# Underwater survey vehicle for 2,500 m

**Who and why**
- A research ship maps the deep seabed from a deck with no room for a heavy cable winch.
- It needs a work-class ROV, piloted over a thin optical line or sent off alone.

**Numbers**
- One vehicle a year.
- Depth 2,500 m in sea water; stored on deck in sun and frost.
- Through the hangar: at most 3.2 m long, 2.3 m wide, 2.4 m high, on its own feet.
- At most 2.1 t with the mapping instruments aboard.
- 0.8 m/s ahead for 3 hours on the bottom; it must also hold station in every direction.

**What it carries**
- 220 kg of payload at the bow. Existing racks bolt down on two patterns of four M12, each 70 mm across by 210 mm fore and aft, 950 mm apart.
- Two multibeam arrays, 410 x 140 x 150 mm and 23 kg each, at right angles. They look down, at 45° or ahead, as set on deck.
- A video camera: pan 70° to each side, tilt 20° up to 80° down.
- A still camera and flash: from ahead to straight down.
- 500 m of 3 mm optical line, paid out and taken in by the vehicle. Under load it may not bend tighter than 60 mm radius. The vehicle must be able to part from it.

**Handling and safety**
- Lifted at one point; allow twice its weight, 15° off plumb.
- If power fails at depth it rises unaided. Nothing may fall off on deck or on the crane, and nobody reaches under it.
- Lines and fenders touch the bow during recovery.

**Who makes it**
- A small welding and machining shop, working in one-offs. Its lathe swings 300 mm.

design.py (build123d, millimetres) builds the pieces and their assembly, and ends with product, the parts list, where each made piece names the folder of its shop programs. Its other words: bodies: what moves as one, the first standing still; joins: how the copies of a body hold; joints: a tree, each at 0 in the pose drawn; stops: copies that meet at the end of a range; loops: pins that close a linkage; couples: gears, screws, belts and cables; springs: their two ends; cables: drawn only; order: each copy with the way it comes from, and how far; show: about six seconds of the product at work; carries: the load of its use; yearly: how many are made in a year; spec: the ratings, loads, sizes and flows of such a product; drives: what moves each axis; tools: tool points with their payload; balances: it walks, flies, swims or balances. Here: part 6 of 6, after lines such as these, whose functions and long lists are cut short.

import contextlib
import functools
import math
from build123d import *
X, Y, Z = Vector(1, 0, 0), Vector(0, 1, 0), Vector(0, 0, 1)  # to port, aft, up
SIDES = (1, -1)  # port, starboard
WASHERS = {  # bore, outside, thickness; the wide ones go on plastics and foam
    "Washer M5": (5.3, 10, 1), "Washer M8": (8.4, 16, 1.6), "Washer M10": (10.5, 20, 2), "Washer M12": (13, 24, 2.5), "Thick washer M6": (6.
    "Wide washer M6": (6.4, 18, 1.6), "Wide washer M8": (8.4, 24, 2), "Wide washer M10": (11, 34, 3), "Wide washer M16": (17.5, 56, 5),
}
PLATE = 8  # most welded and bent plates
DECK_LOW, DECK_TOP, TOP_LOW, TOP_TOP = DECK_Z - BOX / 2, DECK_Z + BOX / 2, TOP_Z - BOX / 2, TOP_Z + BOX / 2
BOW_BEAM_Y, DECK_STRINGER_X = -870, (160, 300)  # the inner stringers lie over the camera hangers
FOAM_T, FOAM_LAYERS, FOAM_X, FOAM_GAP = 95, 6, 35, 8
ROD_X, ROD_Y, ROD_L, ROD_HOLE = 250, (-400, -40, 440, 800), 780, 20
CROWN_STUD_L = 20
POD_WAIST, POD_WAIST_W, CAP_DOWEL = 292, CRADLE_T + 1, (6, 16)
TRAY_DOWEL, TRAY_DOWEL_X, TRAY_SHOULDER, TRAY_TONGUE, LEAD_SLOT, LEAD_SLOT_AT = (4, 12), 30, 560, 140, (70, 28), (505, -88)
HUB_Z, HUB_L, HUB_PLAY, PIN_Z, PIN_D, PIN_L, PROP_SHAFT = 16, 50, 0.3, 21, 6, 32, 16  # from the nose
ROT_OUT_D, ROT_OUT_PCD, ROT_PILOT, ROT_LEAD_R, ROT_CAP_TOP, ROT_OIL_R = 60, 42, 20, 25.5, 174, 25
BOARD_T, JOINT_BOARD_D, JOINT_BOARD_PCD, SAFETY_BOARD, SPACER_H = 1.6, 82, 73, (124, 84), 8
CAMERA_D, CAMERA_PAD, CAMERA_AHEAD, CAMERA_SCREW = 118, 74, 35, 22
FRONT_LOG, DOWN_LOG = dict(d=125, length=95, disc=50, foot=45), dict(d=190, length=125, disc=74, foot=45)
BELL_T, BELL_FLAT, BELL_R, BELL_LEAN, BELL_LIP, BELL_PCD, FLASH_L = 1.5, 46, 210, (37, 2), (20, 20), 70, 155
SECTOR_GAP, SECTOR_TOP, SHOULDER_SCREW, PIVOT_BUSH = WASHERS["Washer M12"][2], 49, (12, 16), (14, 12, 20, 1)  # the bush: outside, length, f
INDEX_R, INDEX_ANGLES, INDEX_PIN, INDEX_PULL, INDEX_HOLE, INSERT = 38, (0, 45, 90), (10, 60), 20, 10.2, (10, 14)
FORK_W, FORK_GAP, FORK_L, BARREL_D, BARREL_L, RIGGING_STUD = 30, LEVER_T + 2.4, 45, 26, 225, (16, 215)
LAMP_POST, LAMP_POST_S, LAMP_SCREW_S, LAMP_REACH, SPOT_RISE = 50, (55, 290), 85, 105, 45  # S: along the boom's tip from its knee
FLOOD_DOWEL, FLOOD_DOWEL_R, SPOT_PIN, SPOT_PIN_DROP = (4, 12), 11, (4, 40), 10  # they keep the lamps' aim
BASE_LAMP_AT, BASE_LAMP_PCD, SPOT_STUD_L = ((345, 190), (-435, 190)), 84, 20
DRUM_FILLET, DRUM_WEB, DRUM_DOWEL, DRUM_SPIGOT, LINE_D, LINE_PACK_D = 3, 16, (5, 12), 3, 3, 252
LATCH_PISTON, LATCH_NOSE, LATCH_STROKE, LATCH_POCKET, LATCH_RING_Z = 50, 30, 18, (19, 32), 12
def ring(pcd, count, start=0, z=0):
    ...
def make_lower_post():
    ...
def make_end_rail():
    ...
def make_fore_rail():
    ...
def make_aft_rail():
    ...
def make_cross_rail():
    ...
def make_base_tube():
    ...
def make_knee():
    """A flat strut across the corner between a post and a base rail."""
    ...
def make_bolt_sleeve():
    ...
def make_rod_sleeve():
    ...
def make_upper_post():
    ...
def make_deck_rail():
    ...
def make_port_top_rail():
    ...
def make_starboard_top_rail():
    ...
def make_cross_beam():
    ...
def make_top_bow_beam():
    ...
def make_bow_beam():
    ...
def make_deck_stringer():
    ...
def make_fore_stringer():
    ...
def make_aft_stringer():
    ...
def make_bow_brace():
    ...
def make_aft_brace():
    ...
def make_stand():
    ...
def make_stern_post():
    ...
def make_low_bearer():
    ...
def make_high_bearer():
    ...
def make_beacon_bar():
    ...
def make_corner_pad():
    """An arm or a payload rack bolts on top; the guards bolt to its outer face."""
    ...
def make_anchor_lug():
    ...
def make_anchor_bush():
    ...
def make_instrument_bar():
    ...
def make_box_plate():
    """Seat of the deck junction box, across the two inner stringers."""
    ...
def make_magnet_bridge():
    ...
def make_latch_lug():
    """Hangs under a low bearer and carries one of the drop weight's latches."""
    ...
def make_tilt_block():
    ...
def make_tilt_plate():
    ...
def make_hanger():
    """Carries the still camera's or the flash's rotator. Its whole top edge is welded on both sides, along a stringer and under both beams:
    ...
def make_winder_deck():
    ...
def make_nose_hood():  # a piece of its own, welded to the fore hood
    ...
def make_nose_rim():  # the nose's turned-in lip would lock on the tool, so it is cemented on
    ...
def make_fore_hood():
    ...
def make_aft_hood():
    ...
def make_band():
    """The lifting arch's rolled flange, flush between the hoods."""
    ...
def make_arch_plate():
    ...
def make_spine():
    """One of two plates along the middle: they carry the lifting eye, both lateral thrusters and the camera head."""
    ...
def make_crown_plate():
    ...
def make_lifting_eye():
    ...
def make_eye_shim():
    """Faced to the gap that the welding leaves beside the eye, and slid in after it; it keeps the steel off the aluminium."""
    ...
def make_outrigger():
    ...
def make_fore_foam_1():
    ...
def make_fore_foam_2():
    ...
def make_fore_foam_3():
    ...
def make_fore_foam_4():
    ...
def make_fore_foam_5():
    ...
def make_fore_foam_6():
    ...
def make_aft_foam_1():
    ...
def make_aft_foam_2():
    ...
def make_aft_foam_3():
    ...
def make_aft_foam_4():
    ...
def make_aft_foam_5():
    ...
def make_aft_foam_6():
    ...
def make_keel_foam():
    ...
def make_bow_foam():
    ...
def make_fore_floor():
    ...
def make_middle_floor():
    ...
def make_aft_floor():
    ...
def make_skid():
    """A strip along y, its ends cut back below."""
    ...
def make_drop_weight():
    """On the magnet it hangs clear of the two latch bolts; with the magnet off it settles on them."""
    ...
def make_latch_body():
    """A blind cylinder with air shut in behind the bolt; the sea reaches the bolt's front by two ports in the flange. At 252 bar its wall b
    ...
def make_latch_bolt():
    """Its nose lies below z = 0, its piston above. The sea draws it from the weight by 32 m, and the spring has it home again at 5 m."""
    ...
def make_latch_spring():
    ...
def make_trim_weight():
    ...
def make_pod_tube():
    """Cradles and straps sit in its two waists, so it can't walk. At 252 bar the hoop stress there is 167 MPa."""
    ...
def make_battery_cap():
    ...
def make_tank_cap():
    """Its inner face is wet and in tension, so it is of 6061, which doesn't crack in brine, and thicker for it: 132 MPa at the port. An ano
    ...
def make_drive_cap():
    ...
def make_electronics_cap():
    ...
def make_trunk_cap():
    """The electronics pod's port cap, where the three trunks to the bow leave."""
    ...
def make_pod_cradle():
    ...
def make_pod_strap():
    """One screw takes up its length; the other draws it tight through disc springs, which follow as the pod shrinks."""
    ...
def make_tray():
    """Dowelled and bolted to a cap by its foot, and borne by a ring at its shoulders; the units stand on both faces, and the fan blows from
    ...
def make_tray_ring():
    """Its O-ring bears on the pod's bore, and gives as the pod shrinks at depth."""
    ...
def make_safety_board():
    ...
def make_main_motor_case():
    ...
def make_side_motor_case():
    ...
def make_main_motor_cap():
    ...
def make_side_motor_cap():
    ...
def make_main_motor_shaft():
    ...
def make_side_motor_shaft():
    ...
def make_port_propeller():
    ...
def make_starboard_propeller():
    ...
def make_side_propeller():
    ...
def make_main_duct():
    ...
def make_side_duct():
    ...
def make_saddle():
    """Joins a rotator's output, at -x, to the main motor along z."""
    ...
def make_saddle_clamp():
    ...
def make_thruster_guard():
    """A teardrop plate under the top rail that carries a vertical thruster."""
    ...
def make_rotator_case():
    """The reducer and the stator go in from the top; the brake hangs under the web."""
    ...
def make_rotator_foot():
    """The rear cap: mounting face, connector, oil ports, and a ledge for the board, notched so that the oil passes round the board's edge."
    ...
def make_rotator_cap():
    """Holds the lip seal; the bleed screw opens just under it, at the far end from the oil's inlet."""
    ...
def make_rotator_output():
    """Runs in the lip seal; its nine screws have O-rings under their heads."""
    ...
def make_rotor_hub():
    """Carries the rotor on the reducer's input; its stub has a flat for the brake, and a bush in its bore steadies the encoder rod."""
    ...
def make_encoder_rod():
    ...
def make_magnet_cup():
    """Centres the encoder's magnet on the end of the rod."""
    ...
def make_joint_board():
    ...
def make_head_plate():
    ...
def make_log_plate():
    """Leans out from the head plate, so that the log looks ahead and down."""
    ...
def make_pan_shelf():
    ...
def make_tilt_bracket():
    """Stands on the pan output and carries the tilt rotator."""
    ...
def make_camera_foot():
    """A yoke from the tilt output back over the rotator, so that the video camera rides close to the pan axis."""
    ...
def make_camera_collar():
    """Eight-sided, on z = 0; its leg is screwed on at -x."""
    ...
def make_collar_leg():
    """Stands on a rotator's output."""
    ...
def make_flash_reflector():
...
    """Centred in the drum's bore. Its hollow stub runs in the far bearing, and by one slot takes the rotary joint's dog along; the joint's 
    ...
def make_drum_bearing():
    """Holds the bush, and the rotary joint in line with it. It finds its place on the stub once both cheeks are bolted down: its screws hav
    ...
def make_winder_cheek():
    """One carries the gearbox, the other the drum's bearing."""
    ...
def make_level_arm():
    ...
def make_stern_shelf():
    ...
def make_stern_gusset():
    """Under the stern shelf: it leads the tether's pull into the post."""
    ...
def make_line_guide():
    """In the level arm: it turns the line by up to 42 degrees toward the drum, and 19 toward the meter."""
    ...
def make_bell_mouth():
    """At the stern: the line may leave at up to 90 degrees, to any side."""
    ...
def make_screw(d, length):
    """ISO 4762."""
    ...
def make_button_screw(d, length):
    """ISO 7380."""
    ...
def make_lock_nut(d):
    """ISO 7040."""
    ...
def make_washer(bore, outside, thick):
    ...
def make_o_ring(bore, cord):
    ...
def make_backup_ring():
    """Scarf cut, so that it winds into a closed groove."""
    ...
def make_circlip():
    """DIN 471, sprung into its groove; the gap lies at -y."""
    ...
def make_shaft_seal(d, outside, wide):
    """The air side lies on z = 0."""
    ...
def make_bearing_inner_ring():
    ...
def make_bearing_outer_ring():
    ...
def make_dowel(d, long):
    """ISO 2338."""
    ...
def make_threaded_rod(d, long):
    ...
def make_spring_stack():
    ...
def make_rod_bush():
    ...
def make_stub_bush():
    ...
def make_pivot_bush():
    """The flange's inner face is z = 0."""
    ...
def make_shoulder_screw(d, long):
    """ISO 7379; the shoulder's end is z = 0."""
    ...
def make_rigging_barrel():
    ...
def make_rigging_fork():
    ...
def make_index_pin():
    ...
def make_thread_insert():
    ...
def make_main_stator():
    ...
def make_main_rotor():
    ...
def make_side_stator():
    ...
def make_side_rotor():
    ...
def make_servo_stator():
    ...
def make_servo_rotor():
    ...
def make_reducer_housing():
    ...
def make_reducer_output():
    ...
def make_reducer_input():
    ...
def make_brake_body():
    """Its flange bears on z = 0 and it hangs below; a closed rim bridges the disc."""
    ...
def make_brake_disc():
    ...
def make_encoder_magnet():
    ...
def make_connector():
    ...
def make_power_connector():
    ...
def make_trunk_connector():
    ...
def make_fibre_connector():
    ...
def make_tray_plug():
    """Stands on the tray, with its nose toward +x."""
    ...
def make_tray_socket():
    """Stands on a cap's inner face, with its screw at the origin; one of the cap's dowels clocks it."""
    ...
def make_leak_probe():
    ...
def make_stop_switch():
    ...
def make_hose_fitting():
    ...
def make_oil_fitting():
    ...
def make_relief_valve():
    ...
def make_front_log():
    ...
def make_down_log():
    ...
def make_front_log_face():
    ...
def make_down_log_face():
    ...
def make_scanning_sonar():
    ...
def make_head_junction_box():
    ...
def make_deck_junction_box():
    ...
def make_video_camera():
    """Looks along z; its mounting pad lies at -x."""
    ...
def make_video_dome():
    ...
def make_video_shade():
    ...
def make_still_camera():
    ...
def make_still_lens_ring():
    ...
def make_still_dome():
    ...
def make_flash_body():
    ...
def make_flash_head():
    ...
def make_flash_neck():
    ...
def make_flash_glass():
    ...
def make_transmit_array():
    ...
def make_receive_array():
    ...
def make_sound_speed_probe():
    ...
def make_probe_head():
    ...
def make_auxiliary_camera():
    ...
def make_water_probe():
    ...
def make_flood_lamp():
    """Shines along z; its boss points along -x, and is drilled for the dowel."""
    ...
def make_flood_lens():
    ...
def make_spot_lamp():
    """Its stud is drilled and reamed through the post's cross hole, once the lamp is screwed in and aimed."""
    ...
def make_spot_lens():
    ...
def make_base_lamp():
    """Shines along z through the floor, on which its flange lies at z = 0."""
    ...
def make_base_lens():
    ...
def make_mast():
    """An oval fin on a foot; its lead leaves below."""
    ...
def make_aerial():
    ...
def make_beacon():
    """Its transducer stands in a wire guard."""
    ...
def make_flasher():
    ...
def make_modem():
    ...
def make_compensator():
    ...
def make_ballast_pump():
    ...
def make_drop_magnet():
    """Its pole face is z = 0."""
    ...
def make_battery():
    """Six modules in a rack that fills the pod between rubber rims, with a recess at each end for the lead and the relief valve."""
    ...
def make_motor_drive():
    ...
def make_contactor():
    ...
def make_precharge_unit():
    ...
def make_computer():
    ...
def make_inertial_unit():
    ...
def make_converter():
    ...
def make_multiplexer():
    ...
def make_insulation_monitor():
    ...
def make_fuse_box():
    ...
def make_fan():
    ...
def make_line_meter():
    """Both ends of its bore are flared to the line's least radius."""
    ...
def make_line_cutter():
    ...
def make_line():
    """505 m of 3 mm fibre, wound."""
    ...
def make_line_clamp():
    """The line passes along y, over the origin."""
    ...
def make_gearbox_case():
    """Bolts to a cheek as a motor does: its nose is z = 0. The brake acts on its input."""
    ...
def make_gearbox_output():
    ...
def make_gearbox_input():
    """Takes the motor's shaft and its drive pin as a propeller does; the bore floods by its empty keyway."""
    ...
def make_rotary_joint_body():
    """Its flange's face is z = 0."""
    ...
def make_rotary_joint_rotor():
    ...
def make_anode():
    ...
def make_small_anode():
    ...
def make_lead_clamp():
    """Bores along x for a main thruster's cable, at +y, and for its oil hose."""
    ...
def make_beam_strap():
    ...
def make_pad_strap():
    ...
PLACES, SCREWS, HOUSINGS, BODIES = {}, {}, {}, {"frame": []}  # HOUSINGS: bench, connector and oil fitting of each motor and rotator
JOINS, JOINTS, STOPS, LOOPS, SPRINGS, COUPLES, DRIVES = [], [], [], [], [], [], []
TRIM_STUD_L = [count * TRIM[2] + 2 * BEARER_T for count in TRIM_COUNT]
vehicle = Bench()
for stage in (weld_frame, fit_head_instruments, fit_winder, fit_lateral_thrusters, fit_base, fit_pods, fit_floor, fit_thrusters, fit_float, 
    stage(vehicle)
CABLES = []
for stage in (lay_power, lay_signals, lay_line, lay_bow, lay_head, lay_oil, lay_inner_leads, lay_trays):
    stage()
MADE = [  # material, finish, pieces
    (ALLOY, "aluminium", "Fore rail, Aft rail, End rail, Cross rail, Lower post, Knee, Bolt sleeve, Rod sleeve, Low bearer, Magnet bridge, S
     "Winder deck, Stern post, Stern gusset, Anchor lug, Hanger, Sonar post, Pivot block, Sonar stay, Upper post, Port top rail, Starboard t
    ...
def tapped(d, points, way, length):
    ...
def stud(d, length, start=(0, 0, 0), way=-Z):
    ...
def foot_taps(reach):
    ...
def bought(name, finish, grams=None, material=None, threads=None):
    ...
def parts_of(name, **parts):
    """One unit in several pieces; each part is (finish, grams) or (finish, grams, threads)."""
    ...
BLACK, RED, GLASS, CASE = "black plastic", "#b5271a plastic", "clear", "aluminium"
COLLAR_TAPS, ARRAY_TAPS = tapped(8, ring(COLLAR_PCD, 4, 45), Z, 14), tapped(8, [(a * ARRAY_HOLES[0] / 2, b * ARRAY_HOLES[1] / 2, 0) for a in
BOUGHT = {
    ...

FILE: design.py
    "Head junction box": bought("oil-filled junction box, 7 ways and 3 oil ports", BLACK, 3400, threads=foot_taps(115)),
    "Deck junction box": bought("oil-filled junction box, 3 trunks, 22 ways and 4 oil ports", "#c9cbc4 paint", 11500),
    **parts_of("Doppler log 600 kHz, 24 V 5 W, 125 mm", Front_log=(BLACK, 2500, foot_taps(FRONT_LOG["foot"])), Front_log_face=(RED, 25)),
    **parts_of("Doppler log 600 kHz, 24 V 5 W, 190 mm", Down_log=("#4f8a62 paint", 6800, foot_taps(DOWN_LOG["foot"])), Down_log_face=(RED, 50)),
    "Scanning sonar": bought("scanning sonar 675 kHz, 24 V 12 W", BLACK, 3600, threads=foot_taps(45)),
    "Auxiliary camera": bought("subsea colour camera 24 V 4 W", "stainless steel", 1100, threads=foot_taps(22)),
    "Head camera": bought("subsea low-light camera 24 V 4 W", BLACK, 900, threads=foot_taps(22)),
    "Water probe": bought("conductivity, temperature and depth probe 24 V 1 W", "white plastic", 700, threads=foot_taps(22)),
    **parts_of("subsea HD zoom camera 24 V 15 W", Video_camera=("titanium", 4600, tapped(8, [(-CAMERA_PAD, 0, s * CAMERA_SCREW - CAMERA_AHEAD) for s in SIDES], X, 12)), Video_dome=(GLASS, 400), Video_shade=(BLACK, 120)),
    **parts_of("subsea still camera 24 megapixel, 24 V 20 W", Still_camera=("stainless steel", 11500, COLLAR_TAPS), Still_lens_ring=(BLACK, 2300), Still_dome=(GLASS, 600)),
    **parts_of("subsea flash 48 V, 300 J", Flash_body=("#b9c4b4 paint", 6500, COLLAR_TAPS), Flash_head=(BLACK, 1700), Flash_neck=(CASE, 450, tapped(4, ring(BELL_PCD, 3, 0, FLASH_L), -Z, 12)), Flash_glass=(GLASS, 180)),
    "Transmit array": bought("multibeam transmit array 200 to 400 kHz, 48 V 100 W", RED, 23000, threads=ARRAY_TAPS),
    "Receive array": bought("multibeam receive array 200 to 400 kHz, 48 V 30 W", RED, 23000, threads=ARRAY_TAPS),
    **parts_of("sound speed probe 24 V 1 W", Sound_speed_probe=("#5fb8b0 paint", 260, stud(8, PLATE)), Probe_head=(BLACK, 110)),
    **parts_of("subsea LED flood lamp 48 V 150 W", Flood_lamp=(BLACK, 2600, tapped(8, [(LAMP_POST / 2 - LAMP_REACH, 0, 0)], X, 20)), Flood_lens=(GLASS, 150)),
    **parts_of("subsea LED spot lamp 48 V 60 W", Spot_lamp=(BLACK, 850, stud(10, SPOT_STUD_L, (0, -SPOT_RISE, 0), -Y)), Spot_lens=(GLASS, 40)),
    **parts_of("subsea LED lamp 48 V 40 W", Base_lamp=(BLACK, 650), Base_lens=(GLASS, 40)),
    **parts_of("aerial mast for satellite and wireless links, 24 V 8 W", Mast=("#e8641b paint", 4200), Aerial=("white plastic", 350)),
    "Beacon": bought("acoustic positioning beacon with its own cells", "#2b4f8a paint", 1900, threads=stud(16, CROWN_STUD_L)),
    "Flasher": bought("recovery flasher with its own cells", "stainless steel", 700, threads=stud(16, CROWN_STUD_L)),
    "Modem": bought("acoustic modem 24 V 20 W", BLACK, 1400, threads=stud(16, CROWN_STUD_L)),
}
PIECES = {name: {"folder": name.lower().replace(" ", "_"), "material": material, "finish": finish} for material, finish, names in MADE for name in names.split(", ")} | BOUGHT

if __name__ == "__main__":
    assembly = Compound(children=[
        *[place * piece for piece in [make_fore_rail()] for place in PLACES["Fore rail"]],  # Fore rail
        *[place * piece for piece in [make_aft_rail()] for place in PLACES["Aft rail"]],  # Aft rail
        *[place * piece for piece in [make_end_rail()] for place in PLACES["End rail"]],  # End rail
        *[place * piece for piece in [make_cross_rail()] for place in PLACES["Cross rail"]],  # Cross rail
        *[place * piece for piece in [make_lower_post()] for place in PLACES["Lower post"]],  # Lower post
        *[place * piece for piece in [make_bolt_sleeve()] for place in PLACES["Bolt sleeve"]],  # Bolt sleeve
        *[place * piece for piece in [make_rod_sleeve()] for place in PLACES["Rod sleeve"]],  # Rod sleeve
        *[place * piece for piece in [make_knee()] for place in PLACES["Knee"]],  # Knee
        *[place * piece for piece in [make_low_bearer()] for place in PLACES["Low bearer"]],  # Low bearer
        *[place * piece for piece in [make_magnet_bridge()] for place in PLACES["Magnet bridge"]],  # Magnet bridge
        *[place * piece for piece in [make_base_tube()] for place in PLACES["Base tube"]],  # Base tube
        *[place * piece for piece in [make_latch_lug()] for place in PLACES["Latch lug"]],  # Latch lug
        *[place * piece for piece in [make_stand()] for place in PLACES["Stand"]],  # Stand
        *[place * piece for piece in [make_instrument_bar()] for place in PLACES["Instrument bar"]],  # Instrument bar
        *[place * piece for piece in [make_deck_rail()] for place in PLACES["Deck rail"]],  # Deck rail
        *[place * piece for piece in [make_cross_beam()] for place in PLACES["Cross beam"]],  # Cross beam
        *[place * piece for piece in [make_corner_pad()] for place in PLACES["Corner pad"]],  # Corner pad
        *[place * piece for piece in [make_bow_beam()] for place in PLACES["Bow beam"]],  # Bow beam
        *[place * piece for piece in [make_deck_stringer()] for place in PLACES["Deck stringer"]],  # Deck stringer
        *[place * piece for piece in [make_box_plate()] for place in PLACES["Box plate"]],  # Box plate
        *[place * piece for piece in [make_rigging_lug()] for place in PLACES["Rigging lug"]],  # Rigging lug
        *[place * piece for piece in [make_high_bearer()] for place in PLACES["High bearer"]],  # High bearer
        *[place * piece for piece in [make_winder_deck()] for place in PLACES["Winder deck"]],  # Winder deck
        *[place * piece for piece in [make_stern_post()] for place in PLACES["Stern post"]],  # Stern post
        *[place * piece for piece in [make_stern_shelf()] for place in PLACES["Stern shelf"]],  # Stern shelf
        *[place * piece for piece in [make_stern_gusset()] for place in PLACES["Stern gusset"]],  # Stern gusset
        *[place * piece for piece in [make_anchor_lug()] for place in PLACES["Anchor lug"]],  # Anchor lug
        *[place * piece for piece in [make_hanger()] for place in PLACES["Hanger"]],  # Hanger
        *[place * piece for piece in [make_sonar_post()] for place in PLACES["Sonar post"]],  # Sonar post
        *[place * piece for piece in [make_pivot_block()] for place in PLACES["Pivot block"]],  # Pivot block
        *[place * piece for piece in [make_sonar_stay()] for place in PLACES["Sonar stay"]],  # Sonar stay
        *[place * piece for piece in [make_upper_post()] for place in PLACES["Upper post"]],  # Upper post
        *[place * piece for piece in [make_port_top_rail()] for place in PLACES["Port top rail"]],  # Port top rail
        *[place * piece for piece in [make_starboard_top_rail()] for place in PLACES["Starboard top rail"]],  # Starboard top rail
        *[place * piece for piece in [make_top_bow_beam()] for place in PLACES["Top bow beam"]],  # Top bow beam
        *[place * piece for piece in [make_fore_stringer()] for place in PLACES["Fore stringer"]],  # Fore stringer
        *[place * piece for piece in [make_aft_stringer()] for place in PLACES["Aft stringer"]],  # Aft stringer
        *[place * piece for piece in [make_bow_brace()] for place in PLACES["Bow brace"]],  # Bow brace
        *[place * piece for piece in [make_aft_brace()] for place in PLACES["Aft brace"]],  # Aft brace
        *[place * piece for piece in [make_tilt_block()] for place in PLACES["Tilt block"]],  # Tilt block
        *[place * piece for piece in [make_tilt_plate()] for place in PLACES["Tilt plate"]],  # Tilt plate
        *[place * piece for piece in [make_outrigger()] for place in PLACES["Outrigger"]],  # Outrigger
        *[place * piece for piece in [make_spine()] for place in PLACES["Spine"]],  # Spine
        *[place * piece for piece in [make_head_plate()] for place in PLACES["Head plate"]],  # Head plate
        *[place * piece for piece in [make_log_plate()] for place in PLACES["Log plate"]],  # Log plate
        *[place * piece for piece in [make_pan_shelf()] for place in PLACES["Pan shelf"]],  # Pan shelf
        *[place * piece for piece in [make_arch_plate()] for place in PLACES["Arch plate"]],  # Arch plate
        *[place * piece for piece in [make_crown_plate()] for place in PLACES["Crown plate"]],  # Crown plate
        *[place * piece for piece in [make_beacon_bar()] for place in PLACES["Beacon bar"]],  # Beacon bar
        *[place * piece for piece in [make_band()] for place in PLACES["Band"]],  # Band
        *[place * piece for piece in [make_lifting_eye()] for place in PLACES["Lifting eye"]],  # Lifting eye
        *[place * piece for piece in [make_eye_shim()] for place in PLACES["Eye shim"]],  # Eye shim
        *[place * piece for piece in [make_anchor_bush()] for place in PLACES["Anchor bush"]],  # Anchor bush
        *[place * piece for piece in [make_anode()] for place in PLACES["Anode"]],  # Anode
        *[place * piece for piece in [make_front_log()] for place in PLACES["Front log"]],  # Front log
        *[place * piece for piece in [make_front_log_face()] for place in PLACES["Front log face"]],  # Front log face
        *[place * piece for piece in [make_head_junction_box()] for place in PLACES["Head junction box"]],  # Head junction box
        *[place * piece for piece in [make_scanning_sonar()] for place in PLACES["Scanning sonar"]],  # Scanning sonar
        *[place * piece for piece in [make_auxiliary_camera()] for place in PLACES["Head camera"]],  # Head camera
        *[place * piece for piece in [make_deck_junction_box()] for place in PLACES["Deck junction box"]],  # Deck junction box
        *[place * piece for piece in [make_side_motor_case()] for place in PLACES["Side motor case"]],  # Side motor case
        *[place * piece for piece in [make_side_stator()] for place in PLACES["Side stator"]],  # Side stator
        *[place * piece for piece in [make_side_motor_shaft()] for place in PLACES["Side motor shaft"]],  # Side motor shaft
        *[place * piece for piece in [make_side_rotor()] for place in PLACES["Side rotor"]],  # Side rotor
        *[place * piece for piece in [make_bearing_inner_ring()] for place in PLACES["Bearing inner ring"]],  # Bearing inner ring
        *[place * piece for piece in [make_bearing_outer_ring()] for place in PLACES["Bearing outer ring"]],  # Bearing outer ring
        *[place * piece for piece in [make_shaft_seal(20, 35, 7)] for place in PLACES["Motor seal"]],  # Motor seal
        *[place * piece for piece in [make_side_motor_cap()] for place in PLACES["Side motor cap"]],  # Side motor cap
        *[place * piece for piece in [make_connector()] for place in PLACES["Connector"]],  # Connector
        *[place * piece for piece in [make_small_anode()] for place in PLACES["Small anode"]],  # Small anode
        *[place * piece for piece in [make_oil_fitting()] for place in PLACES["Oil fitting"]],  # Oil fitting
        *[place * piece for piece in [make_dowel(PIN_D, PIN_L)] for place in PLACES["Drive pin"]],  # Drive pin
        *[place * piece for piece in [make_gearbox_adapter()] for place in PLACES["Gearbox adapter"]],  # Gearbox adapter
        *[place * piece for piece in [make_gearbox_case()] for place in PLACES["Gearbox case"]],  # Gearbox case
        *[place * piece for piece in [make_gearbox_output()] for place in PLACES["Gearbox output"]],  # Gearbox output
        *[place * piece for piece in [make_gearbox_input()] for place in PLACES["Gearbox input"]],  # Gearbox input
        *[place * piece for piece in [make_winder_cheek()] for place in PLACES["Winder cheek"]],  # Winder cheek
        *[place * piece for piece in [make_drum()] for place in PLACES["Drum"]],  # Drum
        *[place * piece for piece in [make_drum_end()] for place in PLACES["Drum end"]],  # Drum end
        *[place * piece for piece in [make_dowel(*DRUM_DOWEL)] for place in PLACES["Drum dowel"]],  # Drum dowel
        *[place * piece for piece in [make_line_clamp()] for place in PLACES["Line clamp"]],  # Line clamp
        *[place * piece for piece in [make_drum_bearing()] for place in PLACES["Drum bearing"]],  # Drum bearing
        *[place * piece for piece in [make_stub_bush()] for place in PLACES["Stub bush"]],  # Stub bush
        *[place * piece for piece in [make_rotary_joint_body()] for place in PLACES["Rotary joint body"]],  # Rotary joint body
        *[place * piece for piece in [make_rotary_joint_rotor()] for place in PLACES["Rotary joint rotor"]],  # Rotary joint rotor
        *[place * piece for piece in [make_line()] for place in PLACES["Line"]],  # Line
        *[place * piece for piece in [make_rotator_case()] for place in PLACES["Rotator case"]],  # Rotator case
        *[place * piece for piece in [make_servo_stator()] for place in PLACES["Servo stator"]],  # Servo stator

        *[place * piece for piece in [make_reducer_housing()] for place in PLACES["Reducer housing"]],  # Reducer housing
        *[place * piece for piece in [make_reducer_output()] for place in PLACES["Reducer output"]],  # Reducer output
        *[place * piece for piece in [make_reducer_input()] for place in PLACES["Reducer input"]],  # Reducer input
        *[place * piece for piece in [make_rotor_hub()] for place in PLACES["Rotor hub"]],  # Rotor hub
        *[place * piece for piece in [make_rod_bush()] for place in PLACES["Rod bush"]],  # Rod bush
        *[place * piece for piece in [make_servo_rotor()] for place in PLACES["Servo rotor"]],  # Servo rotor
        *[place * piece for piece in [make_rotator_output()] for place in PLACES["Rotator output"]],  # Rotator output
        *[place * piece for piece in [make_brake_body()] for place in PLACES["Brake body"]],  # Brake body
        *[place * piece for piece in [make_brake_disc()] for place in PLACES["Brake disc"]],  # Brake disc
        *[place * piece for piece in [make_encoder_rod()] for place in PLACES["Encoder rod"]],  # Encoder rod
        *[place * piece for piece in [make_magnet_cup()] for place in PLACES["Magnet cup"]],  # Magnet cup
        *[place * piece for piece in [make_encoder_magnet()] for place in PLACES["Encoder magnet"]],  # Encoder magnet
        *[place * piece for piece in [make_rotator_cap()] for place in PLACES["Rotator cap"]],  # Rotator cap
        *[place * piece for piece in [make_shaft_seal(ROT_OUT_D, 80, 8)] for place in PLACES["Rotator seal"]],  # Rotator seal
        *[place * piece for piece in [make_rotator_foot()] for place in PLACES["Rotator foot"]],  # Rotator foot
        *[place * piece for piece in [make_joint_board()] for place in PLACES["Joint board"]],  # Joint board
        *[place * piece for piece in [make_level_arm()] for place in PLACES["Level arm"]],  # Level arm
        *[place * piece for piece in [make_line_guide()] for place in PLACES["Line guide"]],  # Line guide
        *[place * piece for piece in [make_bell_mouth()] for place in PLACES["Bell mouth"]],  # Bell mouth
        *[place * piece for piece in [make_circlip()] for place in PLACES["Circlip"]],  # Circlip
        *[place * piece for piece in [make_line_meter()] for place in PLACES["Line meter"]],  # Line meter
        *[place * piece for piece in [make_line_cutter()] for place in PLACES["Line cutter"]],  # Line cutter
        *[place * piece for piece in [make_compensator()] for place in PLACES["Compensator"]],  # Compensator
        *[place * piece for piece in [make_stop_switch()] for place in PLACES["Stop switch"]],  # Stop switch
        *[place * piece for piece in [make_side_duct()] for place in PLACES["Side duct"]],  # Side duct
        *[place * piece for piece in [make_side_propeller()] for place in PLACES["Side propeller"]],  # Side propeller
        *[place * piece for piece in [make_drop_magnet()] for place in PLACES["Drop magnet"]],  # Drop magnet
        *[place * piece for piece in [make_ballast_pump()] for place in PLACES["Ballast pump"]],  # Ballast pump
        *[place * piece for piece in [make_down_log()] for place in PLACES["Down log"]],  # Down log
        *[place * piece for piece in [make_down_log_face()] for place in PLACES["Down log face"]],  # Down log face
        *[place * piece for piece in [make_water_probe()] for place in PLACES["Water probe"]],  # Water probe
        *[place * piece for piece in [make_auxiliary_camera()] for place in PLACES["Auxiliary camera"]],  # Auxiliary camera
        *[place * piece for piece in [make_pod_tube()] for place in PLACES["Pod tube"]],  # Pod tube
        *[place * piece for piece in [make_dowel(*CAP_DOWEL)] for place in PLACES["Cap dowel"]],  # Cap dowel
        *[place * piece for piece in [make_battery_cap()] for place in PLACES["Battery cap"]],  # Battery cap
        *[place * piece for piece in [make_tank_cap()] for place in PLACES["Tank cap"]],  # Tank cap
        *[place * piece for piece in [make_relief_valve()] for place in PLACES["Relief valve"]],  # Relief valve
        *[place * piece for piece in [make_battery()] for place in PLACES["Service battery"]],  # Service battery
        *[place * piece for piece in [make_power_connector()] for place in PLACES["Power connector"]],  # Power connector
        *[place * piece for piece in [make_pod_cradle()] for place in PLACES["Pod cradle"]],  # Pod cradle
        *[place * piece for piece in [make_pod_strap()] for place in PLACES["Pod strap"]],  # Pod strap
        *[place * piece for piece in [make_spring_stack()] for place in PLACES["Spring stack"]],  # Spring stack
        *[place * piece for piece in [make_battery()] for place in PLACES["Propulsion battery"]],  # Propulsion battery
        *[place * piece for piece in [make_drive_cap()] for place in PLACES["Drive cap"]],  # Drive cap
        *[place * piece for piece in [make_dowel(*TRAY_DOWEL)] for place in PLACES["Tray dowel"]],  # Tray dowel
        *[place * piece for piece in [make_tray_socket()] for place in PLACES["Tray socket"]],  # Tray socket
        *[place * piece for piece in [make_tray()] for place in PLACES["Tray"]],  # Tray
        *[place * piece for piece in [make_motor_drive()] for place in PLACES["Motor drive"]],  # Motor drive
        *[place * piece for piece in [make_contactor()] for place in PLACES["Contactor"]],  # Contactor
        *[place * piece for piece in [make_precharge_unit()] for place in PLACES["Precharge unit"]],  # Precharge unit
        *[place * piece for piece in [make_insulation_monitor()] for place in PLACES["Insulation monitor"]],  # Insulation monitor
        *[place * piece for piece in [make_fan()] for place in PLACES["Fan"]],  # Fan
        *[place * piece for piece in [make_tray_ring()] for place in PLACES["Tray ring"]],  # Tray ring
        *[place * piece for piece in [make_leak_probe()] for place in PLACES["Leak probe"]],  # Leak probe
        *[place * piece for piece in [make_tray_plug()] for place in PLACES["Tray plug"]],  # Tray plug
        *[place * piece for piece in [make_hose_fitting()] for place in PLACES["Hose fitting"]],  # Hose fitting
        *[place * piece for piece in [make_electronics_cap()] for place in PLACES["Electronics cap"]],  # Electronics cap
        *[place * piece for piece in [make_trunk_cap()] for place in PLACES["Trunk cap"]],  # Trunk cap
        *[place * piece for piece in [make_fibre_connector()] for place in PLACES["Fibre connector"]],  # Fibre connector
        *[place * piece for piece in [make_trunk_connector()] for place in PLACES["Supply connector"]],  # Supply connector
        *[place * piece for piece in [make_trunk_connector()] for place in PLACES["Data connector"]],  # Data connector
        *[place * piece for piece in [make_computer()] for place in PLACES["Computer"]],  # Computer
        *[place * piece for piece in [make_inertial_unit()] for place in PLACES["Inertial unit"]],  # Inertial unit
        *[place * piece for piece in [make_washer(4.3, 8, SPACER_H)] for place in PLACES["Board spacer"]],  # Board spacer
        *[place * piece for piece in [make_safety_board()] for place in PLACES["Safety board"]],  # Safety board
        *[place * piece for piece in [make_converter()] for place in PLACES["Converter"]],  # Converter
        *[place * piece for piece in [make_multiplexer()] for place in PLACES["Multiplexer"]],  # Multiplexer
        *[place * piece for piece in [make_fuse_box()] for place in PLACES["Fuse box"]],  # Fuse box
        *[place * piece for piece in [make_ballast_pipe()] for place in PLACES["Ballast pipe"]],  # Ballast pipe
        *[place * piece for piece in [make_fore_floor()] for place in PLACES["Fore floor"]],  # Fore floor
        *[place * piece for piece in [make_middle_floor()] for place in PLACES["Middle floor"]],  # Middle floor
        *[place * piece for piece in [make_base_lamp()] for place in PLACES["Base lamp"]],  # Base lamp
        *[place * piece for piece in [make_base_lens()] for place in PLACES["Base lens"]],  # Base lens
        *[place * piece for piece in [make_aft_floor()] for place in PLACES["Aft floor"]],  # Aft floor
        *[place * piece for piece in [make_skid()] for place in PLACES["Skid"]],  # Skid
        *[place * piece for piece in [make_drop_weight()] for place in PLACES["Drop weight"]],  # Drop weight
        *[place * piece for piece in [make_latch_body()] for place in PLACES["Latch body"]],  # Latch body
        *[place * piece for piece in [make_latch_spring()] for place in PLACES["Latch spring"]],  # Latch spring
        *[place * piece for piece in [make_latch_bolt()] for place in PLACES["Latch bolt"]],  # Latch bolt
        *[place * piece for piece in [make_o_ring(21, 2.5)] for place in PLACES["O-ring 21x2.5"]],  # O-ring 21x2.5
        *[place * piece for piece in [make_backup_ring()] for place in PLACES["Back-up ring"]],  # Back-up ring
        *[place * piece for piece in [make_threaded_rod(12, TRIM_STUD_L[0])] for place in PLACES["Fore trim stud"]],  # Fore trim stud
        *[place * piece for piece in [make_trim_weight()] for place in PLACES["Trim weight"]],  # Trim weight
        *[place * piece for piece in [make_threaded_rod(12, TRIM_STUD_L[1])] for place in PLACES["Aft trim stud"]],  # Aft trim stud
        *[place * piece for piece in [make_saddle()] for place in PLACES["Saddle"]],  # Saddle
        *[place * piece for piece in [make_main_motor_case()] for place in PLACES["Main motor case"]],  # Main motor case
        *[place * piece for piece in [make_main_stator()] for place in PLACES["Main stator"]],  # Main stator
        *[place * piece for piece in [make_main_motor_shaft()] for place in PLACES["Main motor shaft"]],  # Main motor shaft
        *[place * piece for piece in [make_main_rotor()] for place in PLACES["Main rotor"]],  # Main rotor
        *[place * piece for piece in [make_main_motor_cap()] for place in PLACES["Main motor cap"]],  # Main motor cap
        *[place * piece for piece in [make_main_duct()] for place in PLACES["Main duct"]],  # Main duct
        *[place * piece for piece in [make_port_propeller()] for place in PLACES["Port propeller"]],  # Port propeller
        *[place * piece for piece in [make_saddle_clamp()] for place in PLACES["Saddle clamp"]],  # Saddle clamp
        *[place * piece for piece in [make_lead_clamp()] for place in PLACES["Lead clamp"]],  # Lead clamp
        *[place * piece for piece in [make_starboard_propeller()] for place in PLACES["Starboard propeller"]],  # Starboard propeller
        *[place * piece for piece in [make_thruster_guard()] for place in PLACES["Thruster guard"]],  # Thruster guard
        *[place * piece for piece in [make_bow_foam()] for place in PLACES["Bow foam"]],  # Bow foam
        *[place * piece for piece in [make_fore_foam_1()] for place in PLACES["Fore foam 1"]],  # Fore foam 1
        *[place * piece for piece in [make_fore_foam_2()] for place in PLACES["Fore foam 2"]],  # Fore foam 2
        *[place * piece for piece in [make_fore_foam_3()] for place in PLACES["Fore foam 3"]],  # Fore foam 3
        *[place * piece for piece in [make_fore_foam_4()] for place in PLACES["Fore foam 4"]],  # Fore foam 4
        *[place * piece for piece in [make_fore_foam_5()] for place in PLACES["Fore foam 5"]],  # Fore foam 5
        *[place * piece for piece in [make_fore_foam_6()] for place in PLACES["Fore foam 6"]],  # Fore foam 6
        *[place * piece for piece in [make_aft_foam_1()] for place in PLACES["Aft foam 1"]],  # Aft foam 1
        *[place * piece for piece in [make_aft_foam_2()] for place in PLACES["Aft foam 2"]],  # Aft foam 2
        *[place * piece for piece in [make_aft_foam_3()] for place in PLACES["Aft foam 3"]],  # Aft foam 3
        *[place * piece for piece in [make_aft_foam_4()] for place in PLACES["Aft foam 4"]],  # Aft foam 4
        *[place * piece for piece in [make_aft_foam_5()] for place in PLACES["Aft foam 5"]],  # Aft foam 5
        *[place * piece for piece in [make_aft_foam_6()] for place in PLACES["Aft foam 6"]],  # Aft foam 6
        *[place * piece for piece in [make_keel_foam()] for place in PLACES["Keel foam"]],  # Keel foam
        *[place * piece for piece in [make_threaded_rod(16, ROD_L)] for place in PLACES["Tie rod"]],  # Tie rod
        *[place * piece for piece in [make_threaded_rod(16, ROD_L - FOAM_T)] for place in PLACES["Aft tie rod"]],  # Aft tie rod
        *[place * piece for piece in [make_fore_hood()] for place in PLACES["Fore hood"]],  # Fore hood
        *[place * piece for piece in [make_nose_hood()] for place in PLACES["Nose hood"]],  # Nose hood
        *[place * piece for piece in [make_nose_rim()] for place in PLACES["Nose rim"]],  # Nose rim
        *[place * piece for piece in [make_aft_hood()] for place in PLACES["Aft hood"]],  # Aft hood
        *[place * piece for piece in [make_mast()] for place in PLACES["Mast"]],  # Mast
        *[place * piece for piece in [make_aerial()] for place in PLACES["Aerial"]],  # Aerial
        *[place * piece for piece in [make_beacon()] for place in PLACES["Beacon"]],  # Beacon
        *[place * piece for piece in [make_flasher()] for place in PLACES["Flasher"]],  # Flasher
        *[place * piece for piece in [make_modem()] for place in PLACES["Modem"]],  # Modem
        *[place * piece for piece in [make_tilt_bracket()] for place in PLACES["Tilt bracket"]],  # Tilt bracket
        *[place * piece for piece in [make_camera_foot()] for place in PLACES["Camera foot"]],  # Camera foot
        *[place * piece for piece in [make_video_camera()] for place in PLACES["Video camera"]],  # Video camera
        *[place * piece for piece in [make_video_dome()] for place in PLACES["Video dome"]],  # Video dome
        *[place * piece for piece in [make_video_shade()] for place in PLACES["Video shade"]],  # Video shade
        *[place * piece for piece in [make_collar_leg()] for place in PLACES["Collar leg"]],  # Collar leg
        *[place * piece for piece in [make_camera_collar()] for place in PLACES["Camera collar"]],  # Camera collar
        *[place * piece for piece in [make_still_camera()] for place in PLACES["Still camera"]],  # Still camera
        *[place * piece for piece in [make_still_lens_ring()] for place in PLACES["Still lens ring"]],  # Still lens ring
        *[place * piece for piece in [make_still_dome()] for place in PLACES["Still dome"]],  # Still dome
        *[place * piece for piece in [make_flash_body()] for place in PLACES["Flash body"]],  # Flash body
        *[place * piece for piece in [make_flash_head()] for place in PLACES["Flash head"]],  # Flash head
        *[place * piece for piece in [make_flash_neck()] for place in PLACES["Flash neck"]],  # Flash neck
        *[place * piece for piece in [make_flash_glass()] for place in PLACES["Flash glass"]],  # Flash glass
        *[place * piece for piece in [make_flash_reflector()] for place in PLACES["Flash reflector"]],  # Flash reflector
        *[place * piece for piece in [make_reflector_stay()] for place in PLACES["Reflector stay"]],  # Reflector stay
        *[place * piece for piece in [make_sonar_plate()] for place in PLACES["Sonar plate"]],  # Sonar plate
        *[place * piece for piece in [make_sector()] for place in PLACES["Sector"]],  # Sector
        *[place * piece for piece in [make_sonar_cheek()] for place in PLACES["Sonar cheek"]],  # Sonar cheek
        *[place * piece for piece in [make_sonar_rib()] for place in PLACES["Sonar rib"]],  # Sonar rib
        *[place * piece for piece in [make_sonar_lever()] for place in PLACES["Sonar lever"]],  # Sonar lever
        *[place * piece for piece in [make_pivot_bush()] for place in PLACES["Pivot bush"]],  # Pivot bush
        *[place * piece for piece in [make_array_spacer()] for place in PLACES["Array spacer"]],  # Array spacer
        *[place * piece for piece in [make_transmit_array()] for place in PLACES["Transmit array"]],  # Transmit array
        *[place * piece for piece in [make_receive_array()] for place in PLACES["Receive array"]],  # Receive array
        *[place * piece for piece in [make_sonar_housing()] for place in PLACES["Sonar housing"]],  # Sonar housing
        *[place * piece for piece in [make_thread_insert()] for place in PLACES["Thread insert"]],  # Thread insert
        *[place * piece for piece in [make_sound_speed_probe()] for place in PLACES["Sound speed probe"]],  # Sound speed probe
        *[place * piece for piece in [make_probe_head()] for place in PLACES["Probe head"]],  # Probe head
        *[place * piece for piece in [make_shoulder_screw(*SHOULDER_SCREW)] for place in PLACES["Shoulder screw"]],  # Shoulder screw
        *[place * piece for piece in [make_index_pin()] for place in PLACES["Index pin"]],  # Index pin
        *[place * piece for piece in [make_rigging_barrel()] for place in PLACES["Rigging barrel"]],  # Rigging barrel
        *[place * piece for piece in [make_rigging_fork()] for place in PLACES["Rigging fork"]],  # Rigging fork
        *[place * piece for piece in [make_shoulder_screw(SHOULDER_SCREW[0], FORK_W)] for place in PLACES["Fork pin"]],  # Fork pin
        *[place * piece for piece in [make_beam_strap()] for place in PLACES["Beam strap"]],  # Beam strap
        *[place * piece for piece in [make_pad_strap()] for place in PLACES["Pad strap"]],  # Pad strap
        *[place * piece for piece in [make_bow_plate()] for place in PLACES["Bow plate"]],  # Bow plate
        *[place * piece for piece in [make_port_guard()] for place in PLACES["Port guard"]],  # Port guard
        *[place * piece for piece in [make_inner_guard()] for place in PLACES["Inner guard"]],  # Inner guard
        *[place * piece for piece in [make_guard_foot()] for place in PLACES["Guard foot"]],  # Guard foot
        *[place * piece for piece in [make_boom()] for place in PLACES["Boom"]],  # Boom
        *[place * piece for piece in [make_post_clamp()] for place in PLACES["Post clamp"]],  # Post clamp
        *[place * piece for piece in [make_lamp_post()] for place in PLACES["Lamp post"]],  # Lamp post
        *[place * piece for piece in [make_dowel(*FLOOD_DOWEL)] for place in PLACES["Flood dowel"]],  # Flood dowel
        *[place * piece for piece in [make_dowel(*SPOT_PIN)] for place in PLACES["Spot pin"]],  # Spot pin
        *[place * piece for piece in [make_flood_lamp()] for place in PLACES["Flood lamp"]],  # Flood lamp
        *[place * piece for piece in [make_flood_lens()] for place in PLACES["Flood lens"]],  # Flood lens
        *[place * piece for piece in [make_spot_lamp()] for place in PLACES["Spot lamp"]],  # Spot lamp
        *[place * piece for piece in [make_spot_lens()] for place in PLACES["Spot lens"]],  # Spot lens
        *[place * piece for piece in [make_starboard_guard()] for place in PLACES["Starboard guard"]],  # Starboard guard
        *[place * piece for piece in [make_button_screw(8, 20)] for place in PLACES["Button screw M8x20"]],  # Button screw M8x20
        *[place * piece for piece in [make_lock_nut(6)] for place in PLACES["Lock nut M6"]],  # Lock nut M6
        *[place * piece for piece in [make_lock_nut(8)] for place in PLACES["Lock nut M8"]],  # Lock nut M8
        *[place * piece for piece in [make_lock_nut(10)] for place in PLACES["Lock nut M10"]],  # Lock nut M10
        *[place * piece for piece in [make_lock_nut(12)] for place in PLACES["Lock nut M12"]],  # Lock nut M12
        *[place * piece for piece in [make_lock_nut(16)] for place in PLACES["Lock nut M16"]],  # Lock nut M16
        *[place * piece for piece in [make_lock_nut(20)] for place in PLACES["Lock nut M20"]],  # Lock nut M20
        *[place * piece for piece in [make_o_ring(82, 2.5)] for place in PLACES["O-ring 82x2.5"]],  # O-ring 82x2.5
        *[place * piece for piece in [make_o_ring(112, 2.5)] for place in PLACES["O-ring 112x2.5"]],  # O-ring 112x2.5
        *[place * piece for piece in [make_o_ring(235, 5)] for place in PLACES["O-ring 235x5"]],  # O-ring 235x5
        *[place * piece for piece in [make_o_ring(238, 5)] for place in PLACES["O-ring 238x5"]],  # O-ring 238x5
        *[place * piece for piece in [make_screw(3, 8)] for place in PLACES["Screw M3x8"]],  # Screw M3x8
        *[place * piece for piece in [make_screw(3, 12)] for place in PLACES["Screw M3x12"]],  # Screw M3x12
        *[place * piece for piece in [make_screw(3, 20)] for place in PLACES["Screw M3x20"]],  # Screw M3x20
        *[place * piece for piece in [make_screw(3, 30)] for place in PLACES["Screw M3x30"]],  # Screw M3x30
        *[place * piece for piece in [make_screw(4, 10)] for place in PLACES["Screw M4x10"]],  # Screw M4x10
        *[place * piece for piece in [make_screw(4, 12)] for place in PLACES["Screw M4x12"]],  # Screw M4x12
        *[place * piece for piece in [make_screw(4, 16)] for place in PLACES["Screw M4x16"]],  # Screw M4x16
        *[place * piece for piece in [make_screw(4, 20)] for place in PLACES["Screw M4x20"]],  # Screw M4x20
        *[place * piece for piece in [make_screw(4, 25)] for place in PLACES["Screw M4x25"]],  # Screw M4x25
        *[place * piece for piece in [make_screw(4, 30)] for place in PLACES["Screw M4x30"]],  # Screw M4x30
        *[place * piece for piece in [make_screw(4, 40)] for place in PLACES["Screw M4x40"]],  # Screw M4x40
        *[place * piece for piece in [make_screw(5, 16)] for place in PLACES["Screw M5x16"]],  # Screw M5x16
        *[place * piece for piece in [make_screw(5, 20)] for place in PLACES["Screw M5x20"]],  # Screw M5x20
        *[place * piece for piece in [make_screw(5, 25)] for place in PLACES["Screw M5x25"]],  # Screw M5x25
        *[place * piece for piece in [make_screw(6, 16)] for place in PLACES["Screw M6x16"]],  # Screw M6x16
        *[place * piece for piece in [make_screw(6, 20)] for place in PLACES["Screw M6x20"]],  # Screw M6x20
        *[place * piece for piece in [make_screw(6, 25)] for place in PLACES["Screw M6x25"]],  # Screw M6x25
        *[place * piece for piece in [make_screw(6, 30)] for place in PLACES["Screw M6x30"]],  # Screw M6x30
        *[place * piece for piece in [make_screw(6, 65)] for place in PLACES["Screw M6x65"]],  # Screw M6x65
        *[place * piece for piece in [make_screw(8, 16)] for place in PLACES["Screw M8x16"]],  # Screw M8x16
        *[place * piece for piece in [make_screw(8, 20)] for place in PLACES["Screw M8x20"]],  # Screw M8x20
        *[place * piece for piece in [make_screw(8, 25)] for place in PLACES["Screw M8x25"]],  # Screw M8x25
        *[place * piece for piece in [make_screw(8, 30)] for place in PLACES["Screw M8x30"]],  # Screw M8x30
        *[place * piece for piece in [make_screw(8, 35)] for place in PLACES["Screw M8x35"]],  # Screw M8x35
        *[place * piece for piece in [make_screw(8, 45)] for place in PLACES["Screw M8x45"]],  # Screw M8x45
        *[place * piece for piece in [make_screw(8, 50)] for place in PLACES["Screw M8x50"]],  # Screw M8x50
        *[place * piece for piece in [make_screw(8, 55)] for place in PLACES["Screw M8x55"]],  # Screw M8x55
        *[place * piece for piece in [make_screw(8, 60)] for place in PLACES["Screw M8x60"]],  # Screw M8x60
        *[place * piece for piece in [make_screw(8, 65)] for place in PLACES["Screw M8x65"]],  # Screw M8x65
        *[place * piece for piece in [make_screw(8, 80)] for place in PLACES["Screw M8x80"]],  # Screw M8x80
        *[place * piece for piece in [make_screw(8, 90)] for place in PLACES["Screw M8x90"]],  # Screw M8x90
        *[place * piece for piece in [make_screw(10, 25)] for place in PLACES["Screw M10x25"]],  # Screw M10x25
        *[place * piece for piece in [make_screw(10, 120)] for place in PLACES["Screw M10x120"]],  # Screw M10x120
        *[place * piece for piece in [make_screw(10, 180)] for place in PLACES["Screw M10x180"]],  # Screw M10x180
        *[place * piece for piece in [make_screw(12, 40)] for place in PLACES["Screw M12x40"]],  # Screw M12x40
        *[place * piece for piece in [make_screw(12, 50)] for place in PLACES["Screw M12x50"]],  # Screw M12x50
        *[place * piece for piece in [make_screw(20, 80)] for place in PLACES["Screw M20x80"]],  # Screw M20x80
        *[place * piece for piece in [make_screw(3, 10)] for place in PLACES["Sealing screw M3x10"]],  # Sealing screw M3x10
        *[place * piece for piece in [make_screw(4, 8)] for place in PLACES["Sealing screw M4x8"]],  # Sealing screw M4x8
        *[place * piece for piece in [make_screw(6, 8)] for place in PLACES["Sealing screw M6x8"]],  # Sealing screw M6x8
        *[place * piece for piece in [make_washer(*WASHERS["Washer M5"])] for place in PLACES["Washer M5"]],  # Washer M5
        *[place * piece for piece in [make_washer(*WASHERS["Washer M8"])] for place in PLACES["Washer M8"]],  # Washer M8
        *[place * piece for piece in [make_washer(*WASHERS["Washer M10"])] for place in PLACES["Washer M10"]],  # Washer M10
        *[place * piece for piece in [make_washer(*WASHERS["Washer M12"])] for place in PLACES["Washer M12"]],  # Washer M12
        *[place * piece for piece in [make_washer(*WASHERS["Thick washer M6"])] for place in PLACES["Thick washer M6"]],  # Thick washer M6
        *[place * piece for piece in [make_washer(*WASHERS["Wide washer M6"])] for place in PLACES["Wide washer M6"]],  # Wide washer M6
        *[place * piece for piece in [make_washer(*WASHERS["Wide washer M8"])] for place in PLACES["Wide washer M8"]],  # Wide washer M8
        *[place * piece for piece in [make_washer(*WASHERS["Wide washer M10"])] for place in PLACES["Wide washer M10"]],  # Wide washer M10
        *[place * piece for piece in [make_washer(*WASHERS["Wide washer M16"])] for place in PLACES["Wide washer M16"]],  # Wide washer M16
    ])

product = {
    "name": "Hybrid underwater survey vehicle",
    "yearly": 1,
    "pieces": PIECES,
    "bodies": BODIES,
    "joins": JOINS,
    "joints": JOINTS,
    "stops": STOPS,
    "loops": LOOPS,
    "springs": SPRINGS,
    "couples": COUPLES,
    "drives": DRIVES,
    "tools": [{"on": "Bow beam-1", "at": [0, BOW_BEAM_Y, DECK_TOP], "payload_kg": 220}],
    "balances": True,
    "carries": [{"on": ["Corner pad-1", "Corner pad-2"], "newtons": 2200}],
    # 150 V, not tied to the frame and watched by the insulation monitor: two propulsion packs, 13 kWh, each with an 80 A fuse, a 16 mm cable and power connectors
    #   with two 50 A contacts a pole, through a 200 A contactor to eight drives (20 A, 40 peak) in the drive pod; all peaks together are 106 A. Each drive has its own
    #   cable, phases and Hall lines: 14 mm and 50 A contacts to the two main motors (10 A, where their drives cap them); 10 mm and 20 A contacts to the two vertical, the two lateral and
    #   the drum motor (6 A, 16 peak), and to the ballast pump (6 A).
    # Precharge: the stop loop feeds the precharge unit, which charges the drives through its resistor (3.2 A) and then closes the 150 V contactor; both let go with the loop.
    # 48 V, 65 A with all peaks together: the service pack, 6 kWh, 80 A fuse, cable and connectors as above, to the 100 A fuse box in the electronics pod. Boom lamps (9 A),
    #   flash and arrays (6 A) hang on the deck box, each group on contacts of its own; the base lamps (2 A) on the pod.
    # 48 V for the servos, from the fuse box through the second contactor: one cable with supply and RS-485 goes to the board of each rotator, directly (thruster tilts,
    #   level wind) or by the deck and head boxes (pan, tilt, still camera, flash); the board drives the motor (5.5 A), switches the brake (0.13 A) and reads the encoder.
    #   Each board damps and clamps its inlet: 70 V at most at switch-on, on parts for 100 V. The drum's brake (0.4 A) and the line meter's sheaves (0.6 A) have
    #   switched leads on the same rail.
    # 24 V: two converters, 16 A each, for computers, inertial unit, multiplexer and the two tray fans, which carry the heat to the pods' walls, and by the boxes
    #   for logs, sonar, cameras, probes, mast and modem. Line meter and oil levels go to the computers. Beacon and flasher have cells of their own.
    # Trunks to the bow. Supply, 16 contacts of 10 A: lamps 4, flash and arrays 2, four rotators 8, 24 V 2. Data, 63 of 2 x 37 contacts, to the multiplexer: gigabit Ethernet
    #   for receive array, still and video camera 24, three video pairs 6, mast 6, two logs 8, two probes and modem 9, and a pair each for scanning sonar, transmit array,
    #   flash trigger, lamp bus and rotator bus 10. One supply and one data cable go on from the deck box to the head box.
    # Light: the tether's fibre runs through the rotary joint, the fibre connector and the tray's plug to the multiplexer.
    # Stop: the coils of both contactors (0.3 A) are fed through the stop switch at the stern and through the safety board, which lets go when the ship's stop button or a
    #   leak ends the heartbeat. Every drive then loses its supply and every brake falls in. The leak probes of the trays go to the safety board and to the insulation
    #   monitor, those of the packs to their own protection, which reports on the signal pins. The same board holds the drop magnet (0.25 A) and fires the cutter (3 A).
    # Oil: two compensators hold motors, gearbox, rotators and junction boxes 0.3 bar over the sea. Each housing is filled on the bench, under vacuum, until oil shows at its
    #   highest bleed screw: a motor cap upward, a rotator output upward, where the oil rises by the foot's notches and the case's galleries.
    # Ballast: the pump takes up to 18 L into the 28 L tank against the shut-in air, which rises from 1 to 2.9 bar, and draws it out again by the dip tube.
    # Drop weight: two spring latches hold it whenever the vehicle is above 5 m. Below 32 m the sea has drawn them, and it hangs on the magnet alone.
    # Winder: it pulls 280 N on a full drum and 440 N on the core, at up to 1.9 m/s there; the line meter's driven sheaves keep the line taut as it pays out.
    "cables": CABLES,
    "order": vehicle.steps,
    "show": [
        {"light": True, "seconds": 0.3},
        {"move": {"port latch": LATCH_STROKE, "starboard latch": LATCH_STROKE}, "seconds": 0.3},
        {"move": {"port propeller": 1080, "starboard propeller": -1080, "drum": 360, "level wind": 30, "camera tilt": -60, "camera pan": -65}, "seconds": 1.5},
        {"move": {"port tilt": 70, "starboard tilt": 70, "port propeller": 2160, "starboard propeller": -2160, "port vertical": 1440, "starboard vertical": 1440, "drum": 720, "level wind": -30, "camera pan": -140, "index pin": INDEX_PULL}, "seconds": 1.5},
        {"move": {"bow lateral": 1440, "stern lateral": -1440, "still camera": 70, "flash": 70, "sonar head": 45}, "seconds": 1.5},
        {"move": {"port tilt": 0, "starboard tilt": 0, "still camera": 0, "flash": 0, "sonar head": 0, "camera pan": 0, "camera tilt": 0, "level wind": 0, "port propeller": 3240, "starboard propeller": -3240}, "seconds": 1.5},
        {"move": {"index pin": 0, "port latch": 0, "starboard latch": 0}, "seconds": 0.3},
    ],
    "spec": {"size": [2800, 1850, 2130], "grams": 1_800_000, "volts": 150},
}
